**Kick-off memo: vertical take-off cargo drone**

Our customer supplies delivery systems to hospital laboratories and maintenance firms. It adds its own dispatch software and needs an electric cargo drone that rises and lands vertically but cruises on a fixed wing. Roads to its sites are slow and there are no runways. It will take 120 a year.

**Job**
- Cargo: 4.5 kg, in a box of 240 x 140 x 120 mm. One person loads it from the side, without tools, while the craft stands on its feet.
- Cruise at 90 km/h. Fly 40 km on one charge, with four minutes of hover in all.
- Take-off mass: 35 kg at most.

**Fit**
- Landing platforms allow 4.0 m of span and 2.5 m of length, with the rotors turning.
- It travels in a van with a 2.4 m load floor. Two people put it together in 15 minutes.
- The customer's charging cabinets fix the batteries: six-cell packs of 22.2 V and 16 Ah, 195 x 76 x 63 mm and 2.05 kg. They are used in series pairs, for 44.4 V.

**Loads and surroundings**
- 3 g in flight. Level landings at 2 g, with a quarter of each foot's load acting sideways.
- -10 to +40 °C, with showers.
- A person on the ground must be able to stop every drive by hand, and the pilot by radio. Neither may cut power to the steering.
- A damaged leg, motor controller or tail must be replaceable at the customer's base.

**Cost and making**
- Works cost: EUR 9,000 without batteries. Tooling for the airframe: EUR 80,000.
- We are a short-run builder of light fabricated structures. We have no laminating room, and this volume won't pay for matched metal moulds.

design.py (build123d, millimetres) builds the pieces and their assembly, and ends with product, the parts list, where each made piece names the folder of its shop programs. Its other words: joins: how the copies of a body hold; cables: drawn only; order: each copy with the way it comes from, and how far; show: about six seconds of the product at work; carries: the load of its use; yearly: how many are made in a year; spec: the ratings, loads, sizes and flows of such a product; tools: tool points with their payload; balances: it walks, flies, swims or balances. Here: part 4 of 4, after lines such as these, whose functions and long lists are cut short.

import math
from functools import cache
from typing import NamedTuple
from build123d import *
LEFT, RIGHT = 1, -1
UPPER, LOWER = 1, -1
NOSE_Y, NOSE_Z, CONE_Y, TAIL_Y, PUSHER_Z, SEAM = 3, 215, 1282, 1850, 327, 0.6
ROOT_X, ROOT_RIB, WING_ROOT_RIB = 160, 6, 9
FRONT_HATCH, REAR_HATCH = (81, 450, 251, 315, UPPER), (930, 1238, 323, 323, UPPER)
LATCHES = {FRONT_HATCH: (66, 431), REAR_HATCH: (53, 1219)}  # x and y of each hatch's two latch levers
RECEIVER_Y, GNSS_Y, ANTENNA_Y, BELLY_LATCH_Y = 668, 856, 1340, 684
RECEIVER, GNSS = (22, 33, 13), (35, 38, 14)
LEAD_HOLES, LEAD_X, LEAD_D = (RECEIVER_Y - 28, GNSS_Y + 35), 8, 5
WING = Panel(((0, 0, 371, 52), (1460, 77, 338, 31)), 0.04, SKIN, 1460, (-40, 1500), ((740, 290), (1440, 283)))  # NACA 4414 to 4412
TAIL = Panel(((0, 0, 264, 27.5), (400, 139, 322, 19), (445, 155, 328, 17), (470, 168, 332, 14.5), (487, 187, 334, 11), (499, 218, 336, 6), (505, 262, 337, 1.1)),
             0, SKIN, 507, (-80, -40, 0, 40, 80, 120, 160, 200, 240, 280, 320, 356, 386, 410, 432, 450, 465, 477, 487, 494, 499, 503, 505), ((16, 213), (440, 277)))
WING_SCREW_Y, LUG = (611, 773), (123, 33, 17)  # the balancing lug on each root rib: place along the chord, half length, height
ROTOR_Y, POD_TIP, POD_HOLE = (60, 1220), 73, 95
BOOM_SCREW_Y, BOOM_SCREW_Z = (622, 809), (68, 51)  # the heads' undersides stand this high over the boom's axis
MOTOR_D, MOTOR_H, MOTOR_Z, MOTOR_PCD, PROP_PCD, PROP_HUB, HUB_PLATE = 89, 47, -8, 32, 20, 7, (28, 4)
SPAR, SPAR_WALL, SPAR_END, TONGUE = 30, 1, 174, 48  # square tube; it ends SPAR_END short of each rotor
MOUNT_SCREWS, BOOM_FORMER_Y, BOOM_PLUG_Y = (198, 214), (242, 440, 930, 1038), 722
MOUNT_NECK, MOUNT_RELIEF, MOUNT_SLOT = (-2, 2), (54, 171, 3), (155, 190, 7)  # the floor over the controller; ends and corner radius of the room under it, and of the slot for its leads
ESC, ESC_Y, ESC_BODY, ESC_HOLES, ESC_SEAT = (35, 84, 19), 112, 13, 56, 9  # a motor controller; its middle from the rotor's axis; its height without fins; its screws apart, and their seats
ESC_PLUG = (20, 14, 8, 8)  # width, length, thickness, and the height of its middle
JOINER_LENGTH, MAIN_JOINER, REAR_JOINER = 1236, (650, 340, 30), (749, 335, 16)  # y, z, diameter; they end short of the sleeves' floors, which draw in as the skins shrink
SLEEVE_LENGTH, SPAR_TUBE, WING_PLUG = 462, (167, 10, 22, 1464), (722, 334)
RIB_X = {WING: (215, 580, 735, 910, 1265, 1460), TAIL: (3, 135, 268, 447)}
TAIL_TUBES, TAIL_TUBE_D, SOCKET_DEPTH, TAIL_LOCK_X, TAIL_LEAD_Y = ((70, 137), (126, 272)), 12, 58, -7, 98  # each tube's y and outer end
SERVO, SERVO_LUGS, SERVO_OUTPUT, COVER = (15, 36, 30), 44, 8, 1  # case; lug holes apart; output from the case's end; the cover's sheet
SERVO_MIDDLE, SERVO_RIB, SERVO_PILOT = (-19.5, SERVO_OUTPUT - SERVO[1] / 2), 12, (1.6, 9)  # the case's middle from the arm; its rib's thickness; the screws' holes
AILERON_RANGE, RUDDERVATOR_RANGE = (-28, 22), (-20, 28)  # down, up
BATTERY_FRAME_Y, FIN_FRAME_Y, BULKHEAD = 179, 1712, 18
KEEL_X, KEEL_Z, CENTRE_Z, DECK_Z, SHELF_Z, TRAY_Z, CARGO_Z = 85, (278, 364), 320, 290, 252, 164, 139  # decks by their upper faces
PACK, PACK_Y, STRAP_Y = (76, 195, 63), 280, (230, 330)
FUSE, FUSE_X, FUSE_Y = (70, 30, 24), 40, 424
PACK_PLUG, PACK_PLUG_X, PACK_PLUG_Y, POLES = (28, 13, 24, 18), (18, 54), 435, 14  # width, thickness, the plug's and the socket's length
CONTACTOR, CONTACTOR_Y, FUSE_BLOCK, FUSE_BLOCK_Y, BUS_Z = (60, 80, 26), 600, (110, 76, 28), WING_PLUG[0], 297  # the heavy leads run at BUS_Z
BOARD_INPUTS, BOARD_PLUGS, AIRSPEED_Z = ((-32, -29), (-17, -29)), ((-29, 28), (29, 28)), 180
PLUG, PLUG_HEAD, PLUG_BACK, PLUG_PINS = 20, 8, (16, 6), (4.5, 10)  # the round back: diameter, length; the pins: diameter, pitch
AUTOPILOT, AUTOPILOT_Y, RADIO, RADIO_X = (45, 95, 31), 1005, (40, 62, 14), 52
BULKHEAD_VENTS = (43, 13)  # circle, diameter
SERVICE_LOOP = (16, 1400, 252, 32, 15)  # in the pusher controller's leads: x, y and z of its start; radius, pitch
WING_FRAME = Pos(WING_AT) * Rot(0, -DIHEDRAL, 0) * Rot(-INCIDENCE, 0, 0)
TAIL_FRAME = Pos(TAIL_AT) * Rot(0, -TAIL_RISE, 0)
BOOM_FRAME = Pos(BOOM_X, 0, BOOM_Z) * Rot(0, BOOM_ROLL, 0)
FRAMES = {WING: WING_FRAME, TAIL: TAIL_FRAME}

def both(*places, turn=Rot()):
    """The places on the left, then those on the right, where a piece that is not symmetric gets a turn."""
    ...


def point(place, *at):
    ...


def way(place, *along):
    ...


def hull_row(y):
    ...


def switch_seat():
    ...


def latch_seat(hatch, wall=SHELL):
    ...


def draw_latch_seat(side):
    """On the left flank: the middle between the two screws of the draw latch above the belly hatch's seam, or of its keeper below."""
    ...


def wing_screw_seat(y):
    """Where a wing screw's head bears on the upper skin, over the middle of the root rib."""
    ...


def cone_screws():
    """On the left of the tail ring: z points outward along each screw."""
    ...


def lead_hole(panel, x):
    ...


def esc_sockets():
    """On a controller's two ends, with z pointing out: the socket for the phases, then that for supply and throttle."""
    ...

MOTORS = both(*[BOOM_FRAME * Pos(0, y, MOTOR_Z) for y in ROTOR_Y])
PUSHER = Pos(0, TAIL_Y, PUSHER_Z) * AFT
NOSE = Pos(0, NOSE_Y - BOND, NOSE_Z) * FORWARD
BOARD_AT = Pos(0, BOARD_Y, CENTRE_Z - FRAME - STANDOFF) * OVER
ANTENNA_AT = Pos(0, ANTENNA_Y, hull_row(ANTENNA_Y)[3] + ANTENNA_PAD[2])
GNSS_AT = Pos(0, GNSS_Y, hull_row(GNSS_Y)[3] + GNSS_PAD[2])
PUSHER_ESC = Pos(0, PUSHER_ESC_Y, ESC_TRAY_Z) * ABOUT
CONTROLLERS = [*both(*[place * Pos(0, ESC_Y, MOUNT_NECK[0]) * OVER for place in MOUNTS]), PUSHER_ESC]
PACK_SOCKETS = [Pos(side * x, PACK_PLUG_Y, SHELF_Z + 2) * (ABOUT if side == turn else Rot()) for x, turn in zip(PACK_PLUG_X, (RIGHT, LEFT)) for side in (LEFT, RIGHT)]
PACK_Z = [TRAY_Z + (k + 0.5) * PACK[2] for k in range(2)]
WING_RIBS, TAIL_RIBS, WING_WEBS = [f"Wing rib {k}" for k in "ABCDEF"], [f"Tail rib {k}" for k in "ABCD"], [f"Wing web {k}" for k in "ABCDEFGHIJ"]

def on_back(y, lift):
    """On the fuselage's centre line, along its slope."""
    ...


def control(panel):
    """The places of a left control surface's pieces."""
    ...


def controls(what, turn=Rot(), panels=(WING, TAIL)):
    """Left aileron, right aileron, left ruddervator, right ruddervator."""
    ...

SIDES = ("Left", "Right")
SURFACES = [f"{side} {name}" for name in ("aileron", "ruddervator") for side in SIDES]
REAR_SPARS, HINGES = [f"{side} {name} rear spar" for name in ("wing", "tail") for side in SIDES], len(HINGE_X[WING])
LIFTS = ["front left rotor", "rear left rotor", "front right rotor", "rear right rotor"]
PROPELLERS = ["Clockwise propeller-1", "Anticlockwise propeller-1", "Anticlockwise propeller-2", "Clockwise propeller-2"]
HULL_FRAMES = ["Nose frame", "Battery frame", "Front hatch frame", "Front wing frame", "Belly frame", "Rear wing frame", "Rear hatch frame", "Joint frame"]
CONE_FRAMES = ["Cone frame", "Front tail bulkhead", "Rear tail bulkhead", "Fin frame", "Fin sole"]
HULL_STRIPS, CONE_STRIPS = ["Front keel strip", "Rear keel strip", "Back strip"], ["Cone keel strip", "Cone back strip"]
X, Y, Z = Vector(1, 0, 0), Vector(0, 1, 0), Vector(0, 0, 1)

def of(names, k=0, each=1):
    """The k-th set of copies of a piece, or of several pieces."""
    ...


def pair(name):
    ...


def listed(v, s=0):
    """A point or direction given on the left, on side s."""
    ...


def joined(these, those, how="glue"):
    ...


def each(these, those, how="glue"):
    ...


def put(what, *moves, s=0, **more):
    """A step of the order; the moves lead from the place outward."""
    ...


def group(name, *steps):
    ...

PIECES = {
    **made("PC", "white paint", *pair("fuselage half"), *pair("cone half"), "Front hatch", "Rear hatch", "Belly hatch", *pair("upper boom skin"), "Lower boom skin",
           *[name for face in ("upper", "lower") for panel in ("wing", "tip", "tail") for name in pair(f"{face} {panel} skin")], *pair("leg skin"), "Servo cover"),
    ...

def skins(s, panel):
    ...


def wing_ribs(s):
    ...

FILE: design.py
def joins():
    """Sleeves, studs, boom bushes and tail bulkheads are bonded on a jig, with the joiners, the wing screws, a boom's posts or the tail tubes in them."""
    halves, cone = of(pair("fuselage half")), of(pair("cone half"))
    found = [*joined(halves[:1], halves[1:]), *joined(halves, of([*HULL_FRAMES, *HULL_STRIPS, "Nose bush", "Satellite receiver pad"])), *each(halves, of("Root rib", 0, 2)),
             *joined(of("Keel", 0, 2), of(["Front wing frame", "Rear wing frame", "Centre deck"])),
             *each(halves, of("Belly longeron", 0, 2)), *joined(of("Belly longeron", 0, 2), of(["Front wing frame", "Belly frame"])),
             *joined(of(["Main centre sleeve", "Rear centre sleeve"]), of(["Keel", "Root rib"], 0, 2)),
             *joined(of("Avionics deck"), of(["Rear wing frame", "Rear hatch frame", "Autopilot pad"])),
             *joined(of("Battery tray"), of(["Battery frame", "Front hatch frame", "Battery stop"]) + of("Main fuse", 0, 2)),
             *joined(of("Socket shelf"), of("Battery socket", 0, 4) + of("Front hatch frame")), *each(of("Battery plug", 0, 4), of("Battery socket", 0, 4), "press"),
             *each(of(["Pitot tube", "Cargo floor", "Antenna socket", "Fin foot"]), of(["Nose bush", "Belly hatch", "Antenna pad", "Fin sole"])),
             # The straps run through the tray's slots, which take the packs' load; glue only keeps them there when the packs are out
             *joined(of("Battery strap", 0, 2), of("Battery pack", 1, 2), "tie"), *joined(of("Battery strap", 0, 2), of("Battery tray")),
             *joined(of("Front hatch frame"), of("Hatch bolt", 0, 2), "snap"), *joined(of("Rear hatch frame"), of("Hatch bolt", 1, 2), "snap"),
             *joined(of("Front hatch"), of("Hatch latch", 0, 2) + of("Hatch tongue")), *joined(of("Rear hatch"), of("Hatch latch", 1, 2) + of("Hatch tongue", 1)),
             *each(of(["Front wing frame", "Belly frame"]), of("Hatch bolt", 2, 2), "snap"), *joined(of("Belly hatch"), of("Hatch latch", 2, 2) + of("Latch plate", 0, 4)[1::2]),
             *each(halves, of("Latch plate", 0, 4)[::2]), *each(halves, of(pair("front sill"))), *each(halves, of(pair("rear sill"))), *joined(halves[:1], of("Lead grommet", 0, 2), "snap"),
             *each(of("Power socket", 0, 5), [*of("Root rib", 0, 2), *of(["Joint frame", *pair("boom rib")])]),
             *each(of("Power plug", 0, 5), [*of("Wing root rib", 0, 2), *of("Cone frame"), *of("Boom spar", 0, 2)]),
             *joined(cone[:1], cone[1:]), *joined(cone, of([*CONE_FRAMES, *CONE_STRIPS, "Tail ring", "Antenna pad"])), *each(cone, of(pair("tail root"))),
             *joined(of("Cone frame"), of("T-nut", 0, 4), "press"), *joined(of("Centre deck"), of("T-nut", 1, 4), "press"),
             *joined(of("Cone frame"), of("Cone dowel", 0, 2)), *joined(of("Joint frame"), of("Cone washer", 0, 4)),
             *[join for k in range(5) for join in joined(of("Motor controller", k), of("Controller plug", k, 2), "press")]]
    found += [*each(of(["Autopilot", "Airspeed sensor", "Satellite receiver"]), of(["Autopilot pad", "Nose frame", "Satellite receiver pad"])),
              *joined(of("Avionics deck"), of(["Radio", "Second satellite receiver"])), *joined(halves, of("Control receiver")),
              *each(of("Servo cover", 0, 2), of(pair("lower wing skin")))]
    for s, side in enumerate(SIDES):
        wing, tail, boom, leg = skins(s, "wing"), skins(s, "tail"), [f"{side} upper boom skin-1", *of("Lower boom skin", s)], of(pair("leg skin"), s)
        found += [[*wing, "glue"], *joined(wing, [*wing_ribs(s), *of(["Wing root rib", *WING_WEBS], s), *of([f"{side} wing rear spar", f"{side} nose strip"])]),
                  [*skins(s, "tip"), "glue"], *joined(skins(s, "tip"), of("Wing rib F", s)),
                  *joined(of(f"{side} boom rib"), of(["Wing spar tube", "Main wing sleeve", "Rear wing sleeve", "Front boom bush", "Rear boom bush"], s) + of("Boom collar", s, 2)),
                  *joined(of("Root rib", s), of("Wing stud", s, 2)), *joined(of("Wing root rib", s), of("Stud socket", s, 2)),
                  [*tail, "glue"], *joined(tail, of([*TAIL_RIBS, "Tail nose strip"], s) + of([f"{side} tail servo rib", f"{side} tail rear spar"])),
                  *joined(of(["Front tail tube", "Rear tail tube"], s), of(TAIL_RIBS[:2], s) + of(f"{side} tail servo rib")), *joined(of("Rear tail tube", s), of("Tail rib C", s)),
                  *each(of(["Servo plug", "Servo socket"], s), of("Tail rib A", s) + of(f"{side} tail root")), *joined(of(f"{side} tail root"), of("Tail lock nut", s, 2)),
                  [*boom, "glue"], *joined(boom + of("Boom spar", s), of("Boom former", s, 4)), *joined(boom, of("Boom strip", s, 2)),
                  *joined(of("Boom spar", s), of("Motor mount", s, 2) + of("Spar plate", s, 3) + of(["Front boom post", "Rear boom post"], s)),
                  [*leg, "glue"], *joined(leg, of(["Leg head", "Leg rib", "Leg sole"], s)), *joined(of("Leg pin", s), of(["Leg head", "Leg rib", "Leg spar"], s)),
                  *joined(of("Leg sole", s), of(["Leg spar", "Leg foot"], s))]
    for k, name in enumerate(SURFACES):
        found += joined(of(name), of("Horn", k) + of("Moving hinge leaf", k, HINGES)) + joined(of(REAR_SPARS[k]), of("Fixed hinge leaf", k, HINGES))
    return found


def mechanism():
    """Five direct drives, whose peak is that at their controllers' 80 A, and four servos that each work their surface through a parallelogram."""
    bodies, joints, loops, drives = {"frame": ["Left fuselage half-1"]}, [], [], []
    hinge = lambda name, on, place, *axis, **more: {"name": name, "type": "hinge", "on": on, "moves": name, "at": listed(place.position), "axis": listed(way(place, *axis)), **more}
    for k, name in enumerate(LIFTS):
        bodies[name] = [*of(["Magnet ring", "Motor cap", "Hub plate"], k), PROPELLERS[k], *of("Propeller screw", k, 4)]
        joints.append(hinge(name, "frame", MOTORS[k], 0, 0, 1))
        drives.append({"joint": name, "by": of(["Lift stator", "Motor cap"], k), "rated": 3, "peak": 4.4, "speed": 6000 * 6})
    bodies["pusher"] = of(["Pusher rotor", "Propeller washer", "Propeller nut"])
    joints.append(hinge("pusher", "frame", PUSHER, 0, 0, 1))
    drives.append({"joint": "pusher", "by": of(["Pusher stator", "Pusher rotor"]), "rated": 2.5, "peak": 3.9, "speed": 7500 * 6})
    for k, surface in enumerate(SURFACES):
        name, travel = surface.lower(), list((AILERON_RANGE, RUDDERVATOR_RANGE)[k // 2])
        at_arm, at_horn = controls("ball")[2 * k:2 * k + 2]
        bodies[f"{name} servo"] = of("Servo arm", k) + of(["Link ball", "Link screw"], 2 * k)
        bodies[f"{name} rod"] = of("Pushrod", k) + of(["Link socket", "Rod nut"], k, 2)
        bodies[name] = [*of(surface), *of("Horn", k), *of("Moving hinge leaf", k, HINGES), *of(["Link ball", "Link screw"], 2 * k + 1)]
        joints += [hinge(f"{name} servo", "frame", controls("servo")[k], 1, 0, 0, range=travel), hinge(f"{name} rod", f"{name} servo", at_arm, 0, 0, 1),
                   hinge(name, "frame", controls("hinge")[k], 1, 0, 0)]
        loops.append({"between": [f"{name} rod", name], "at": listed(at_horn.position), "axis": listed(way(at_horn, 0, 0, 1))})
        drives.append({"joint": f"{name} servo", "by": of(["Servo", "Servo arm"], k), "rated": 0.9, "peak": 2.5, "speed": 545})
    return {"bodies": bodies, "joints": joints, "loops": loops, "drives": drives}


def servo_steps(panel, s):
    """The servo and its screws go in through the window in the lower skin."""
    k, hinge = s + 2 * (panel is TAIL), control(panel)["hinge"][0]
    return [put(of(["Servo", "Servo arm"], k), way(hinge, 0, 0, -60), s=s), put(of("Servo screw", k, 2), way(hinge, 0, 0, -60), s=s)]


def surface_steps(panel, s):
    k, places = s + 2 * (panel is TAIL), control(panel)
    hinge, flap, rod, name = places["hinge"][0], places["flap"][0], way(places["ball"][0], 0, 25, 0), SURFACES[k].lower()
    return [group(name, put(of(SURFACES[k])), put(of("Horn", k), way(flap, 0, 0, -30), s=s),
                  *[put(of(["Fixed hinge leaf", "Moving hinge leaf"], HINGES * k + n), way(places["leaf"][0], 0, 0, -30), s=s) for n in range(HINGES)]),
            put([f"@{name}"], way(places["fixed leaf"][0], 0, 0, -13), way(hinge, 0, 90, 0), s=s),
            group(f"{name} rod", put(of("Pushrod", k)), *[put(of(end, 2 * k + n), along, s=s) for end in ("Rod nut", ["Link ball", "Link socket"]) for n, along in enumerate((-rod, rod))]),
            put([f"@{name} rod"], way(hinge, 10, 0, 0), way(hinge, 0, 0, -50), s=s), put(of("Link screw", k, 2), way(hinge, 14, 0, 0), way(hinge, 0, 0, -50), s=s)]


def skin_steps(panel, s, skin, strip):
    """The nose strip is bonded into the lower skin, which then comes from below."""
    up, name = way(FRAMES[panel], 0, 0, 1), skin.removesuffix("-1").lower()
    return [group(name, put([skin]), put(strip, up * 30, s=s)), put([f"@{name}"], up * -70, s=s)]


def wing_steps(s):
    out, up, lean, side, (upper, lower) = way(WING_FRAME, 1, 0, 0), way(WING_FRAME, 0, 0, 1), way(BOOM_FRAME, 0, 0, 1), SIDES[s], skins(s, "wing")
    return [put(of("Wing spar tube", s)), put(wing_ribs(s), out * 1300, s=s), put(of("Wing root rib", s), out * -20, s=s), put(of("Stud socket", s, 2), X * 20, s=s),
            put(of(["Main wing sleeve", "Rear wing sleeve"], s), X * -500, s=s), put(of("Power plug", s), X * -30, s=s),
            put(of("Power socket", 3 + s), lean * -40, s=s), put(of(["Front boom bush", "Rear boom bush"], s), lean * -55, s=s), put(of(WING_WEBS, s), up * 60, s=s),
            put(of(REAR_SPARS[s]), way(WING_FRAME, 0, 100, 0), s=s), *skin_steps(WING, s, lower, of(f"{side} nose strip")),
            put([upper], up * 90, s=s), put(of("Boom collar", s, 2), lean * 20, s=s), *[put([skin], up * 120 * face, s=s) for skin, face in zip(skins(s, "tip"), (UPPER, LOWER))],
            *servo_steps(WING, s), put(of("Servo cover", s), up * -40, s=s), *surface_steps(WING, s)]


def tail_steps(s):
    out, up, (upper, lower) = way(TAIL_FRAME, 1, 0, 0), way(TAIL_FRAME, 0, 0, 1), skins(s, "tail")
    return [put(of("Tail rib A", s)), put(of(["Front tail tube", "Rear tail tube"], s), out * -300, s=s), put(of(f"{SIDES[s]} tail servo rib") + of(TAIL_RIBS[1:3], s), out * 220, s=s),
            put(of("Servo plug", s), out * -20, s=s), *skin_steps(TAIL, s, lower, of("Tail nose strip", s)), put(of(REAR_SPARS[2 + s]), up * 40, s=s), put(of("Tail rib D", s), up * 40, s=s),
            put([upper], up * 50, s=s), *servo_steps(TAIL, s), *surface_steps(TAIL, s)]


def controller_steps(k):
    """A controller with its two plugs in it."""
    return [put(of("Motor controller", k)), *[put(of("Controller plug", 2 * k + n), way(CONTROLLERS[k] * place, 0, 0, 15)) for n, place in enumerate(esc_sockets())]]


def boom_steps(s):
    """Motors go in through the pods' openings, controllers through the windows under them. The leg's screw can be reached with a spanner from the wing's seat."""
    up, out, side = way(BOOM_FRAME, 0, 0, 1), way(BOOM_FRAME, 1, 0, 0), SIDES[s]
    return [put(of("Boom spar", s)), put(of("Boom former", 2 * s, 2), Y * -240), put(of("Boom former", 2 * s + 1, 2), Y * 150),
            put(of(["Front boom post", "Rear boom post"], s) + of("Power plug", 3 + s) + of("Spar plate", 3 * s + 2), up * 50, s=s),
            put(of("Spar plate", s, 3)[:2], up * -10, s=s), put(of("Post screw", s, 2), up * -30, s=s),
            put(of("Motor mount", 2 * s), Y * -70), put(of("Motor mount", 2 * s + 1), Y * 70), put(of("Mount screw", s, 4), up * -30, s=s),
            *[put(of("Boom strip", 2 * s + n), out * 10 * flank, s=s) for n, flank in enumerate((LEFT, RIGHT))], put(of("Lower boom skin", s), up * -50, s=s),
            group(f"{side.lower()} leg", put(of("Leg pin", s)), put(of("Leg spar", s), up * -35, s=s), put(of("Leg head", s), Y * -20), put(of("Leg rib", s), Y * 20),
                  *[put(of(f"{flank} leg skin", s), way(both(BOOM_FRAME)[s], 30 * toward, 0, 0)) for flank, toward in zip(SIDES, (LEFT, RIGHT))],
                  put(of("Leg sole", s), up * -10, s=s), put(of("Leg foot", s), up * -10, s=s)),
            put([f"@{side.lower()} leg"], up * -55, s=s), put(of("Leg screw", s), up * 30, s=s), put(of(f"{side} upper boom skin"), up * 70, s=s),
            *[step for k in (2 * s, 2 * s + 1) for step in (group(f"{LIFTS[k]} controller", *controller_steps(k)), put([f"@{LIFTS[k]} controller"], up * -40, s=s))],
            put(of("Controller screw", s, 4), up * -40, s=s),
            *[put(of(["Lift stator", "Magnet ring", "Motor cap"], 2 * s + n), up * 60, s=s) for n in range(2)], put(of("Motor screw", s, 8), up * -40, s=s)]


def cone_steps():
    rise = way(TAIL_FRAME, 30, 0, 0)
    return [put(of("Right cone half")),
            group("cone frame", put(of("Cone frame")), put(of("T-nut", 0, 4), Y * 15), put(of("Power plug", 2) + of("Cone dowel", 0, 2), Y * -25)),
            put(["@cone frame"], X * 220), put(of("Fin frame"), X * 120), put(of(["Front tail bulkhead", "Rear tail bulkhead"]), X * 140), put(of("Fin sole"), X * 30, Z * -20),
            put(of([*CONE_STRIPS, "Tail ring"]), X * 110), put(of("Left cone half"), X * 140), put(of("Fin foot"), Z * -10),
            group("antenna pad", put(of("Antenna pad")), put(of("Antenna socket"), Z * -25)), put(["@antenna pad"], Z * 30), put(of("Antenna"), Z * 20),
            *[step for s, side in enumerate(SIDES) for step in (put(of(f"{side} tail root"), rise, s=s), put(of("Servo socket", s), rise, s=s),
                                                                put(of("Tail lock nut", s, 2), way(TAIL_FRAME, 0, 0, -12), rise, s=s))],
            group("pusher", put(of("Pusher bulkhead")), put(of(["Pusher stator", "Pusher rotor"]), Y * 20), put(of("Controller tray"), Y * -50), put(of("Pusher screw", 0, 4), Y * -50),
                  group("pusher controller", *controller_steps(4)), put(["@pusher controller"], Z * 40), put(of("Controller screw", 4, 2), Z * 30), put(of("Controller nut", 0, 2), Z * -15),
                  put(of("Propeller washer"), Y * 45), put(of("Propeller nut"), Y * 45)),
            put(["@pusher"], Y * 170), *[put(of("Bulkhead screw", k), way(place, 0, 0, 15)) for k, place in enumerate(both(*cone_screws()))]]


def half_steps(s):
    """What is bonded into a fuselage half before it is closed."""
    side = SIDES[s]
    return [put(of(f"{side} fuselage half")), put(of([f"{side} front sill", f"{side} rear sill"]) + of("Belly longeron", s) + of("Latch plate", 2 * s), X * -170, s=s)]


def fuselage_steps():
    skeleton = [put(of("Centre deck")), put(of("T-nut", 1, 4), Z * 15), put(of("Board spacer", 0, 4), Z * -15), put(of("Spacer screw", 0, 4), Z * 20),
                *[put(of("Keel", s), X * 20, s=s) for s in range(2)], put(of(["Main centre sleeve", "Rear centre sleeve"]), X * 280),
                put(of("Front wing frame"), Y * -20), put(of("Rear wing frame"), Y * 20), put(of("Belly frame"), Z * -30),
                group("avionics", put(of("Avionics deck")), put(of(["Autopilot pad", "Radio", "Second satellite receiver"]), Z * 30), put(of("Autopilot"), Z * 30)),
                put(["@avionics"], Y * 20), put(of("Rear hatch frame"), Y * 20),
                group("battery bay", put(of("Battery tray")), put(of("Battery stop") + of("Main fuse", 0, 2), Z * 30), put(of("Battery frame"), Y * -20), put(of("Front hatch frame"), Y * 20),
                      put(of("Socket shelf"), Y * -20), put(of("Battery socket", 0, 4), Z * 30)),
                put(["@battery bay"], Y * -20), put(of(HULL_STRIPS[:2]), Z * -100), put(of(HULL_STRIPS[2]), Z * 30),
                group("nose frame", put(of("Nose frame")), put(of("Airspeed sensor"), Y * 20)), put(["@nose frame"], Y * -30),
                group("joint frame", put(of("Joint frame")), put(of("Power socket", 2), Y * 25), put(of("Cone washer", 0, 4), Y * -10)), put(["@joint frame"], Y * 30)]
    return [*half_steps(1), group("skeleton", *skeleton), put(["@skeleton"], X * 350),
            group("left half", *half_steps(0), put(of("Arming switch"), way(switch_seat(), 0, 0, 30)), put(of("Switch nut"), way(switch_seat(), 0, 0, -25), X * -50)), put(["@left half"], X * 200),
            *[step for s, side in enumerate(("left", "right")) for step in (group(f"{side} root rib", put(of("Root rib", s)), put(of("Wing stud", s, 2), X * -25, s=s)),
                                                                            put([f"@{side} root rib"], X * 30, s=s), put(of("Power socket", s), X * 30, s=s))],
            put(of("Nose bush"), Y * -25), put(of("Pitot tube"), Y * -30),
            put(of(["Satellite receiver pad", "Control receiver"]), Z * 30), put(of("Satellite receiver"), Z * 20), put(of("Lead grommet", 0, 2), Z * 10),
            put(of(["Contactor", "Fuse block", "Power board"]), Z * -210), put(of(["Unit screw", "Board screw"], 0, 4), Z * -210)]


def order():
    """The first assembly, at which the draw latches are screwed on. Later, wings, booms, tail panels, packs and hatches come off and go on as they do here."""
    up, steps = way(BOOM_FRAME, 0, 0, 1), [*fuselage_steps(), group("tail cone", *cone_steps()), put(["@tail cone"], Y * 40)]
    steps += [put(of("Cone bolt", 0, 4), Y * -120, Z * 170), put(of(["Main joiner", "Rear joiner"]), X * 800)]
    for s, side in enumerate(("left", "right")):
        steps += [group(f"{side} wing", *wing_steps(s)), put([f"@{side} wing"], X * 480, s=s),
                  *[put(of("Wing screw", 2 * s + n), way(wing_screw_seat(y), 0, 0, 40), s=s) for n, y in enumerate(WING_SCREW_Y)],
                  group(f"{side} boom", *boom_steps(s)), put([f"@{side} boom"], up * -90, s=s), put(of("Boom screw", s, 2), up * 50, s=s),
                  group(f"{side} tail", *tail_steps(s)), put([f"@{side} tail"], way(TAIL_FRAME, 80, 0, 0), s=s), put(of("Tail lock screw", s, 2), way(TAIL_FRAME, 0, 0, 40), s=s),
                  put(PROPELLERS[2 * s:2 * s + 2], up * 30, s=s), put(of("Hub plate", s, 2), up * 30, s=s), put(of("Propeller screw", s, 8), up * 30, s=s)]
    steps += [put(of("Battery pack", k), Z * 260) for k in range(4)] + [put(of("Battery strap", 0, 2), in_place="threaded"), put(of("Battery plug", 0, 4), Z * 160)]
    for k, (name, hatch) in enumerate(zip(("Front hatch", "Rear hatch"), LATCHES)):
        edge = on_back(hatch[0], 0)
        steps += [group(name.lower(), put(of(name)), put(of("Hatch tongue", k), Z * -150), *[put(of(["Hatch latch", "Hatch bolt"], 2 * k + s), way(latch_seat(hatch), 0, 0, -30), Z * -100, s=s) for s in range(2)]),
                  put([f"@{name.lower()}"], way(edge * Rot(20, 0, 0), 0, 12, 0), Z * 150, turn={"at": listed(edge.position), "axis": [1, 0, 0], "angle": 20})]
    # The cargo tray slides in from the side, under the wing, and is pushed up until its bolts snap
    tray = [put(of("Belly hatch")), *[put(of(["Hatch latch", "Hatch bolt"], 4 + k), Z * 120) for k in range(2)], put(of("Cargo floor"), Z * 100),
            *[put(of("Latch plate", 2 * s + 1), X * -20, Z * 40, s=s) for s in range(2)]]
    return steps + [group("cargo tray", *tray), put(["@cargo tray"], Z * -95, X * 330), *[put(of(["Belly latch", "Belly keeper"], s), X * 30, s=s) for s in range(2)],
                    *[put(of("Latch screw", 2 * s + n, 2), way(draw_latch_seat(side), 0, 0, 20), s=s) for s in range(2) for n, side in enumerate((UPPER, LOWER))]]


def cable(d, colour, *points, s=0):
    points = [Vector(p) for p in points]
    ways = [((b - p).normalized() if k < len(points) - 1 else Vector()) + ((p - a).normalized() if k else Vector())
            for k, (a, p, b) in enumerate(zip([points[0], *points], points, [*points[1:], points[-1]]))]
    return {"d": d, "finish": f"{colour} rubber", "through": [["frame", listed(p, s), listed(along.normalized(), s)] for p, along in zip(points, ways)]}


def polarity(sign, s):
    """The colour of a lead that has this sign on the left. Plugs and controllers are not handed, so its mirror image on the right is the other pole."""
    return ("red", "black")[s] if sign > 0 else ("black", "red")[s]


def servo_lead(*points, s):
    """Minus, plus and signal, side by side."""
    return [cable(1.3, colour, *[Vector(p) + Y * 1.3 * k for p in points], s=s) for k, colour in zip((-1, 0, 1), ("black", "red", "white"))]


def bend(start, way_in, way_out, radius):
    """Points of a quarter turn."""
    start, way_in, way_out = map(Vector, (start, way_in, way_out))
    return [start + (way_in * math.sin(angle) + way_out * (1 - math.cos(angle))) * radius for angle in (0, math.pi / 4, math.pi / 2)]


def battery_cables(s):
    """One string: the lower pack's leads to the inner plug and the upper pack's to the outer one, the link between their sockets, and the leads to its fuse, the contactor and the fuse block."""
    rear, y, top, under = PACK_Y + PACK[1] / 2, PACK_PLUG_Y, SHELF_Z + 2 + PACK_PLUG[2], SHELF_Z + 2 - PACK_PLUG[3]
    (lower_plus, minus), (link, plus) = ((x - POLES / 2, x + POLES / 2) for x in PACK_PLUG_X)
    r, fuse, front = (y - rear) / 3, TRAY_Z + FUSE[2], FUSE_BLOCK_Y - FUSE_BLOCK[1] / 2
    aside = (PACK[0] - sum(PACK_PLUG_X)) / 2
    found = [cable(6.5, colour, *bend((x + aside, rear, z), Y, Z, r), *bend((x, rear + r, top + 14), Z, Y, r), *bend((x, y - r, top + 14 + r), Y, -Z, r)[1:], (x, y, top), s=s)
             for colour, x, z in (("red", lower_plus, PACK_Z[0]), ("black", minus, PACK_Z[0]), ("black", link, PACK_Z[1]), ("red", plus, PACK_Z[1]))]
    tap = lambda pole: point(BOARD_AT, BOARD_INPUTS[s][0] + 5 * pole - 2.5, BOARD_INPUTS[s][1], 12)
    lane = lambda pole: [(x * (1 - 2 * s), *at) for x, *at in ((66, 470, 226 + 3 * pole), (60, 505, 296 + 3 * pole), (64, 540, 306 + 3 * pole), (76, 660, 306 + 3 * pole), (74, 745, 306 + 3 * pole), (60, 772, 296))]
    return found + [
        cable(6.5, "red", *bend((lower_plus, y - 3, under), -Z, X, 18), *bend(((lower_plus + link) / 2, y - 3, under - 18), X, Z, 18)[1:], s=s),
        cable(8.5, "red", (plus, y, under), (plus + 1, y - 2, 210), (plus + 2, y - 4, fuse), s=s),
        cable(8.5, "red", (14, FUSE_Y + FUSE[1] / 2, fuse - 6), *bend((14, 462, fuse - 5), Y, Z, 28), *bend((14, 490, BUS_Z - 28), Z, Y, 28), (14, CONTACTOR_Y - CONTACTOR[1] / 2, BUS_Z), s=s),
        cable(8.5, "red", (14, CONTACTOR_Y + CONTACTOR[1] / 2, BUS_Z), (14, front, BUS_Z), s=s),
        cable(8.5, "black", *bend((minus, y + 3, under), -Z, Y, 26), *bend((minus + 3, 470, under - 26), Y, Z, 26)[1:], *bend((38, 496, BUS_Z - 26), Z, Y, 26), (50, 570, BUS_Z), (50, 640, BUS_Z), (44, front, BUS_Z), s=s),
        *[cable(2.5, colour, *[(x * (1 - 2 * s), *at) for x, *at in start], *lane(pole), tap(pole) - Z * 8, tap(pole))
          for pole, (colour, start) in enumerate((("red", [(70, FUSE_Y + FUSE[1] / 2, fuse - 4), (69, 452, 192)]), ("black", [(minus + 4, y + 4, under), (36, 446, 222)])))]]


def fuselage_cables():
    deck, flank = DECK_Z + 20, FUSE_BLOCK[0] / 2
    front, back, socket = AUTOPILOT_Y - AUTOPILOT[1] / 2, AUTOPILOT_Y + AUTOPILOT[1] / 2, CONE_Y - PLUG_HEAD - PLUG_BACK[1]
    root, (y, z) = ROOT_X - PLUG_HEAD - PLUG_BACK[1], WING_PLUG
    # The pusher's plus and minus are tied together all the way, so that their fields cancel at the compass over them
    to_pusher = [((flank, y + 26, BUS_Z - 4), Z), ((68, y + 44, BUS_Z - 10), Z), ((66, 820, 276), Z), ((44, 880, 260), Z), ((14, 950, 252), Z),
                 ((0, 1030, 252), Z), ((0, 1090, 252), (X + Z).normalized()), ((0, 1150, 252), X), ((0, socket, 252), X)]
    found = [*battery_cables(0), *battery_cables(1)]
    for s in range(2):
        found += [cable(5.5, polarity(-dy * dz, s), (flank, y + 2 * dy, BUS_Z + 2 + dz), (KEEL_X, y + 1.5 * dy, BUS_Z + 2 + dz), (106, y + dy, 310 + dz), (126, y + dy, z - 5 + dz), (root, y + dy, z + dz), s=s)
                  for dy in (-3, 3) for dz in (-3, 3)]
        found += [cable(4, "grey", (16, front, deck), (40, 930, 308), (70, 860, 307), (72, 770, 303), (KEEL_X, y + 14, 303), (108, y + 9, 314), (128, y + 7, z - 3), (root, y + 6, z), s=s),
                  cable(4, "grey", point(BOARD_AT, *BOARD_PLUGS[1], 9), (-29, 846, 288), (-24, 880, 296), (-10, 930, deck - 3), (-6, front, deck), s=s),
                  cable(5.5, ("red", "black")[s], *[Vector(p) + beside * (3, -3)[s] for p, beside in to_pusher]),
                  cable(3, "grey", (AUTOPILOT[0] / 2, AUTOPILOT_Y, 299), (RADIO_X - (RADIO, GNSS)[s][0] / 2, AUTOPILOT_Y, 299), s=s),
                  cable(3, "clear", point(NOSE, 1.5, 0, -14), (4, 60, 220), (5, 83, 216), (5, 92, 204), (5, 91, AIRSPEED_Z + 10), s=s)]
    over = lambda y, dy, dz: (LEAD_X, y + dy, hull_row(y)[3] + dz)
    (a, b), top = LEAD_HOLES, DECK_Z + 5 + AUTOPILOT[2]
    past_packs = [(62, 150, 232), (86, BATTERY_FRAME_Y, 254), (92, 230, 256), (92, 380, 270), (80, 450, 290)]
    stop_loop = [point(switch_seat(), 0, 0, -20), point(switch_seat(), 0, 0, -45), *past_packs, (30, 518, 306), (24, CONTACTOR_Y - CONTACTOR[1] / 2, 308)]
    to_autopilot = [(-70, 860, 310), (-44, 930, 306), (-16, front, deck - 6)]
    sockets = sorted((point(place, 0, 4, 4 - PACK_PLUG[3]) for place in PACK_SOCKETS), key=lambda at: at.X)
    return found + [
        cable(4, "grey", (0, back, deck), (0, back + 22, deck - 6), (0, back + 44, 284), (0, 1150, 263), (0, socket, 260)),
        *[cable(2, colour, *[Vector(p) + X * x for p in stop_loop]) for colour, x in (("red", -1), ("black", 1))],
        cable(2.5, "black", (0, CONTACTOR_Y + CONTACTOR[1] / 2, BUS_Z), (0, FUSE_BLOCK_Y - FUSE_BLOCK[1] / 2, BUS_Z)),  # the contactor's own minus
        cable(3, "grey", (-24, CONTACTOR_Y + CONTACTOR[1] / 2, 308), (-36, 662, 308), (-70, 676, 304), (-73, 705, 304), *to_autopilot),
        cable(2.5, "grey", (24, CONTACTOR_Y + CONTACTOR[1] / 2, 308), (36, 662, 308), (62, 672, 310), (70, 688, 310), (70, 860, 311), (RADIO_X, 930, 306),
              (RADIO_X, AUTOPILOT_Y - RADIO[1] / 2, 297)),  # the control loop's two cores to the radio's kill contact
        *[cable(3, "grey", at + X * PACK_PLUG[0] / 2, beside - X * PACK_PLUG[0] / 2) for at, beside in zip(sockets, sockets[1:])],  # the thermistors' lead goes from socket to socket
        cable(3, "grey", (-PACK_PLUG_X[1], PACK_PLUG_Y + 5, SHELF_Z + 2 - PACK_PLUG[3]), (-56, 446, 226), (-58, 470, 232), (-56, 505, 300), (-62, 540, 302), (-73, 660, 302), (-73, 720, 302), *to_autopilot),
        cable(3, "black", (RADIO_X, AUTOPILOT_Y + RADIO[1] / 2, 297), (64, 1090, 296), (62, 1200, 300), (16, 1238, 324), (6, CONE_Y, 334), (5, 1325, 346), (5, ANTENNA_Y, 368), point(ANTENNA_AT, 4.5, 0, -4.4)),
        cable(2.5, "black", (LEAD_X, 985, top), (LEAD_X, 965, 340), (LEAD_X, 930, 346), over(b, 2, -22), over(b, 0, -1), over(b, -4, 8), (LEAD_X, GNSS_Y + GNSS[1] / 2, GNSS_AT.position.Z + 6)),
        cable(2.5, "red", (0, 985, top), (0, 965, 338), (0, 930, 342), (0, 780, 360), (3, 675, 364), over(a, 4, -22), over(a, 0, -1), over(a, 3, 6), over(a, 11.5, 8)),
        cable(3, "grey", (-6, FRONT_HATCH[0] + 15, AIRSPEED_Z), (-24, 128, 196), *[(-x, y, z) for x, y, z in past_packs], (-62, 518, 308), (-74, 600, 302), (-75, 700, 302), *to_autopilot)]


def cone_cables():
    back, (phases, supply) = CONE_Y + PLUG_HEAD + PLUG_BACK[1], (point(PUSHER_ESC * place, 0, 0, ESC_PLUG[1]) for place in esc_sockets())
    # The loop lets the controller's plug follow it out of the tail ring, and is drawn back through the cone frame's window
    *start, radius, pitch = SERVICE_LOOP
    loop = [Vector(start) + Vector(pitch * k / 8, radius * math.sin(k * math.tau / 8), radius * (1 - math.cos(k * math.tau / 8))) for k in range(9)]
    found = [cable(d, colour, (x, back, z), *[p + X * 1.4 * x for p in (loop[0] + Vector(-4, -40, 0), *loop, loop[-1] + Vector(-2, 40, 6))],
                   (2 * x, 1520, 272), (2 * x, 1570, 280), (2 * x, 1636, 288), (2 * x, 1668, 310), supply + X * 2 * x)
             for d, colour, x, z in ((5.5, "red", 3, 252), (5.5, "black", -3, 252), (2.5, "white", 0, 256))]
    for k in range(3):
        x, z = 2.8 * math.sin(k * math.tau / 3), PUSHER_Z + BULKHEAD_VENTS[0] / 2 + 2.8 * math.cos(k * math.tau / 3)
        found.append(cable(4.5, "black", phases + X * 2.4 * x, phases + Vector(2 * x, 12, 4), (x, 1826, z - 12), (x, 1838, z - 2), (x, TAIL_Y, z), (x, TAIL_Y + 16, z)))
    lead = lambda x: point(TAIL_FRAME, x, TAIL_LEAD_Y, 0)
    return found + [cable(4, "grey", (3, back, 260), (5, 1400, 270), (4, 1560, 289), (8, 1588, 298), lead(-45), lead(-25), lead(-8), s=s) for s in range(2)]

def limb_cables(s):
    """In a wing, its boom and the tail panel on that side."""
    hole = lambda x, dy, dz: point(WING_FRAME, x, *tuple(lead_hole(WING, x).center() + Vector(dy, dz))[:2])
    root, boom = lambda dy, dz: (ROOT_X + PLUG_HEAD + PLUG_BACK[1], WING_PLUG[0] + dy, WING_PLUG[1] + dz), lambda *at: point(BOOM_FRAME, *at)
    back = SPAR / 2 + 2 * PLUG_HEAD + PLUG_BACK[1]
    found = [cable(d, colour, root(dy, dz), hole(RIB_X[WING][0], dy, dz), boom(-40, BOOM_PLUG_Y + dy, back + 6.5 + dz), boom(-10, BOOM_PLUG_Y + dy, back + 6.5 + dz), boom(dz, BOOM_PLUG_Y + dy, back + d / 2), s=s)
             for d, colour, dy, dz in (*((5.5, polarity(-dy * dz, s), dy, dz) for dz in (-3, 3) for dy in (-3, 3)), (2.5, "white", 6.5, 0))]
    found += servo_lead(root(0, 7), hole(RIB_X[WING][0], 0, 7.5), *[boom(x, BOOM_PLUG_Y, back + 13) for x in (-20, 20)], *[hole(x, 0, 0) for x in RIB_X[WING][1:4]],
                        point(control(WING)["servo"][0], SERVO_MIDDLE[0] - SERVO[2] / 2, -20, 0), s=s)
    found += servo_lead(*[point(TAIL_FRAME, *at) for at in ((8, TAIL_LEAD_Y, 0), (22, TAIL_LEAD_Y + 5, -4), (38, TAIL_TUBES[1][0], -8.5), (52, 143, -6))],
                        point(control(TAIL)["servo"][0], SERVO_MIDDLE[0] - SERVO[2] / 2, -12, 0), s=s)
    for toward, post, rotor in zip((-1, 1), BOOM_SCREW_Y, ROTOR_Y):
        inboard = lambda x, distance, z: boom(x, rotor - toward * distance, z)
        reach, low = ESC[1] / 2 + ESC_PLUG[1], MOUNT_NECK[0] - ESC_PLUG[3]
        for d, colour, x, z in ((5.5, polarity(-toward, s), 10, 4), (5.5, polarity(toward, s), -10, 4), (2.5, "white", 10, 9)):
            lane = x * 0.6 * (d > 3)
            found.append(cable(d, colour, boom(lane / 2, BOOM_PLUG_Y + 4 * toward, 9), boom(lane * 2 / 3, BOOM_PLUG_Y + 7 * toward, 5), boom(x * 0.7, BOOM_PLUG_Y + 22 * toward, z), boom(x, post, z), boom(x, post + 100 * toward, z),
                               inboard(x, 280, z), inboard(lane, 230, 2), inboard(lane, MOUNT_SLOT[1], -4), inboard(lane, ESC_Y + reach, low), s=s))
        # The phases leave the stator's underside on the side away from the controller, which gives them slack for the plug
        found += [cable(4.5, "black", inboard(x, -38, MOTOR_Z), inboard(x, -34, -17), inboard(x, -22, -22), *bend(inboard(x, ESC_Y - reach - 3, low - 13), Y * -toward, way(BOOM_FRAME, 0, 0, 1), 9), s=s)
                  for x in (-4.6, 0, 4.6)]
    return found


def flying(lift=0, push=0, roll=0, pitch=0, yaw=0):
    turns = {name: 360 * lift * hand for name, hand in zip(LIFTS, (-1, 1, 1, -1))}
    return {**turns, "pusher": 360 * push, **{f"{name.lower()} servo": angle for name, angle in zip(SURFACES, (roll, -roll, pitch + yaw, pitch - yaw))}}


product = {
    "name": "VTOL fixed-wing cargo drone",
    "yearly": 120,
    "pieces": PIECES,
    **mechanism(),
    "joins": joins(),
    # 44.4 V, 120 A in hover with the payload, 175 A in transition, 400 A for seconds with all five drives at their peak: two strings of two plug-in packs,
    #   each through its own 200 A fuse and 13 mm2 leads to the contactor and the fuse block. From there each 80 A controller has its own 100 A fuse and its own
    #   5.3 mm2 silicone pair, through the root and boom connectors or the cone's; three 3.3 mm2 phases reach each motor.
    # All root and boom connectors have plus on one diagonal and minus on the other, and the cone's uses one such pair; throttles take the signal contacts between them.
    #   All five controllers have plus on the pin away from their plug's key, the throttle in the middle, and minus at the key.
    # Each string is tapped ahead of its fuse, through 5 A, for the power board, where two diodes join the taps: no drive's fuse and no stop takes the controls down.
    # 7.4 V, twice 5 A: two fused converters on the board feed the autopilot's left and right servo rails, and these the four servos, through the same connectors.
    # 5 V, 5 A: the third fused converter feeds the autopilot, and it the radio, the control receiver, both satellite receivers and the airspeed sensor.
    # The autopilot reads the board's voltage, the contactor's current and the packs' thermistors, and gives five throttle and four servo signals. The motors need no encoders and have no brakes.
    # The stop button under the nose opens the contactor's control loop, whatever the autopilot does; so does the radio's kill command. Packs are plugged in and
    #   hatches shut with the button in and the drives dead. The packs' plugs isolate the craft; the packs are charged outside it.
    "cables": [*fuselage_cables(), *cone_cables(), *limb_cables(0), *limb_cables(1)],
    "order": order(),
    "balances": True,
    "tools": [{"on": "Cargo floor-1", "at": [0, MAIN_JOINER[0], CARGO_Z], "payload_kg": 4.5}],
    "carries": [{"on": ["Cargo floor-1"], "newtons": 45}],
    "show": [{"move": flying(3), "seconds": 1.2, "steady": True}, {"move": flying(5, 2, pitch=-18), "seconds": 0.8, "steady": True},
             {"move": flying(5, 4, roll=22), "seconds": 0.7}, {"move": flying(5, 6, roll=-22), "seconds": 0.8},
             {"move": flying(5, 8, pitch=28), "seconds": 0.7}, {"move": flying(5, 10, yaw=20), "seconds": 0.7}, {"move": flying(8, 11), "seconds": 1.2, "steady": True}],
    "spec": {"size": [3500, 2115, None], "grams": 23500, "volts": 44.4},
}
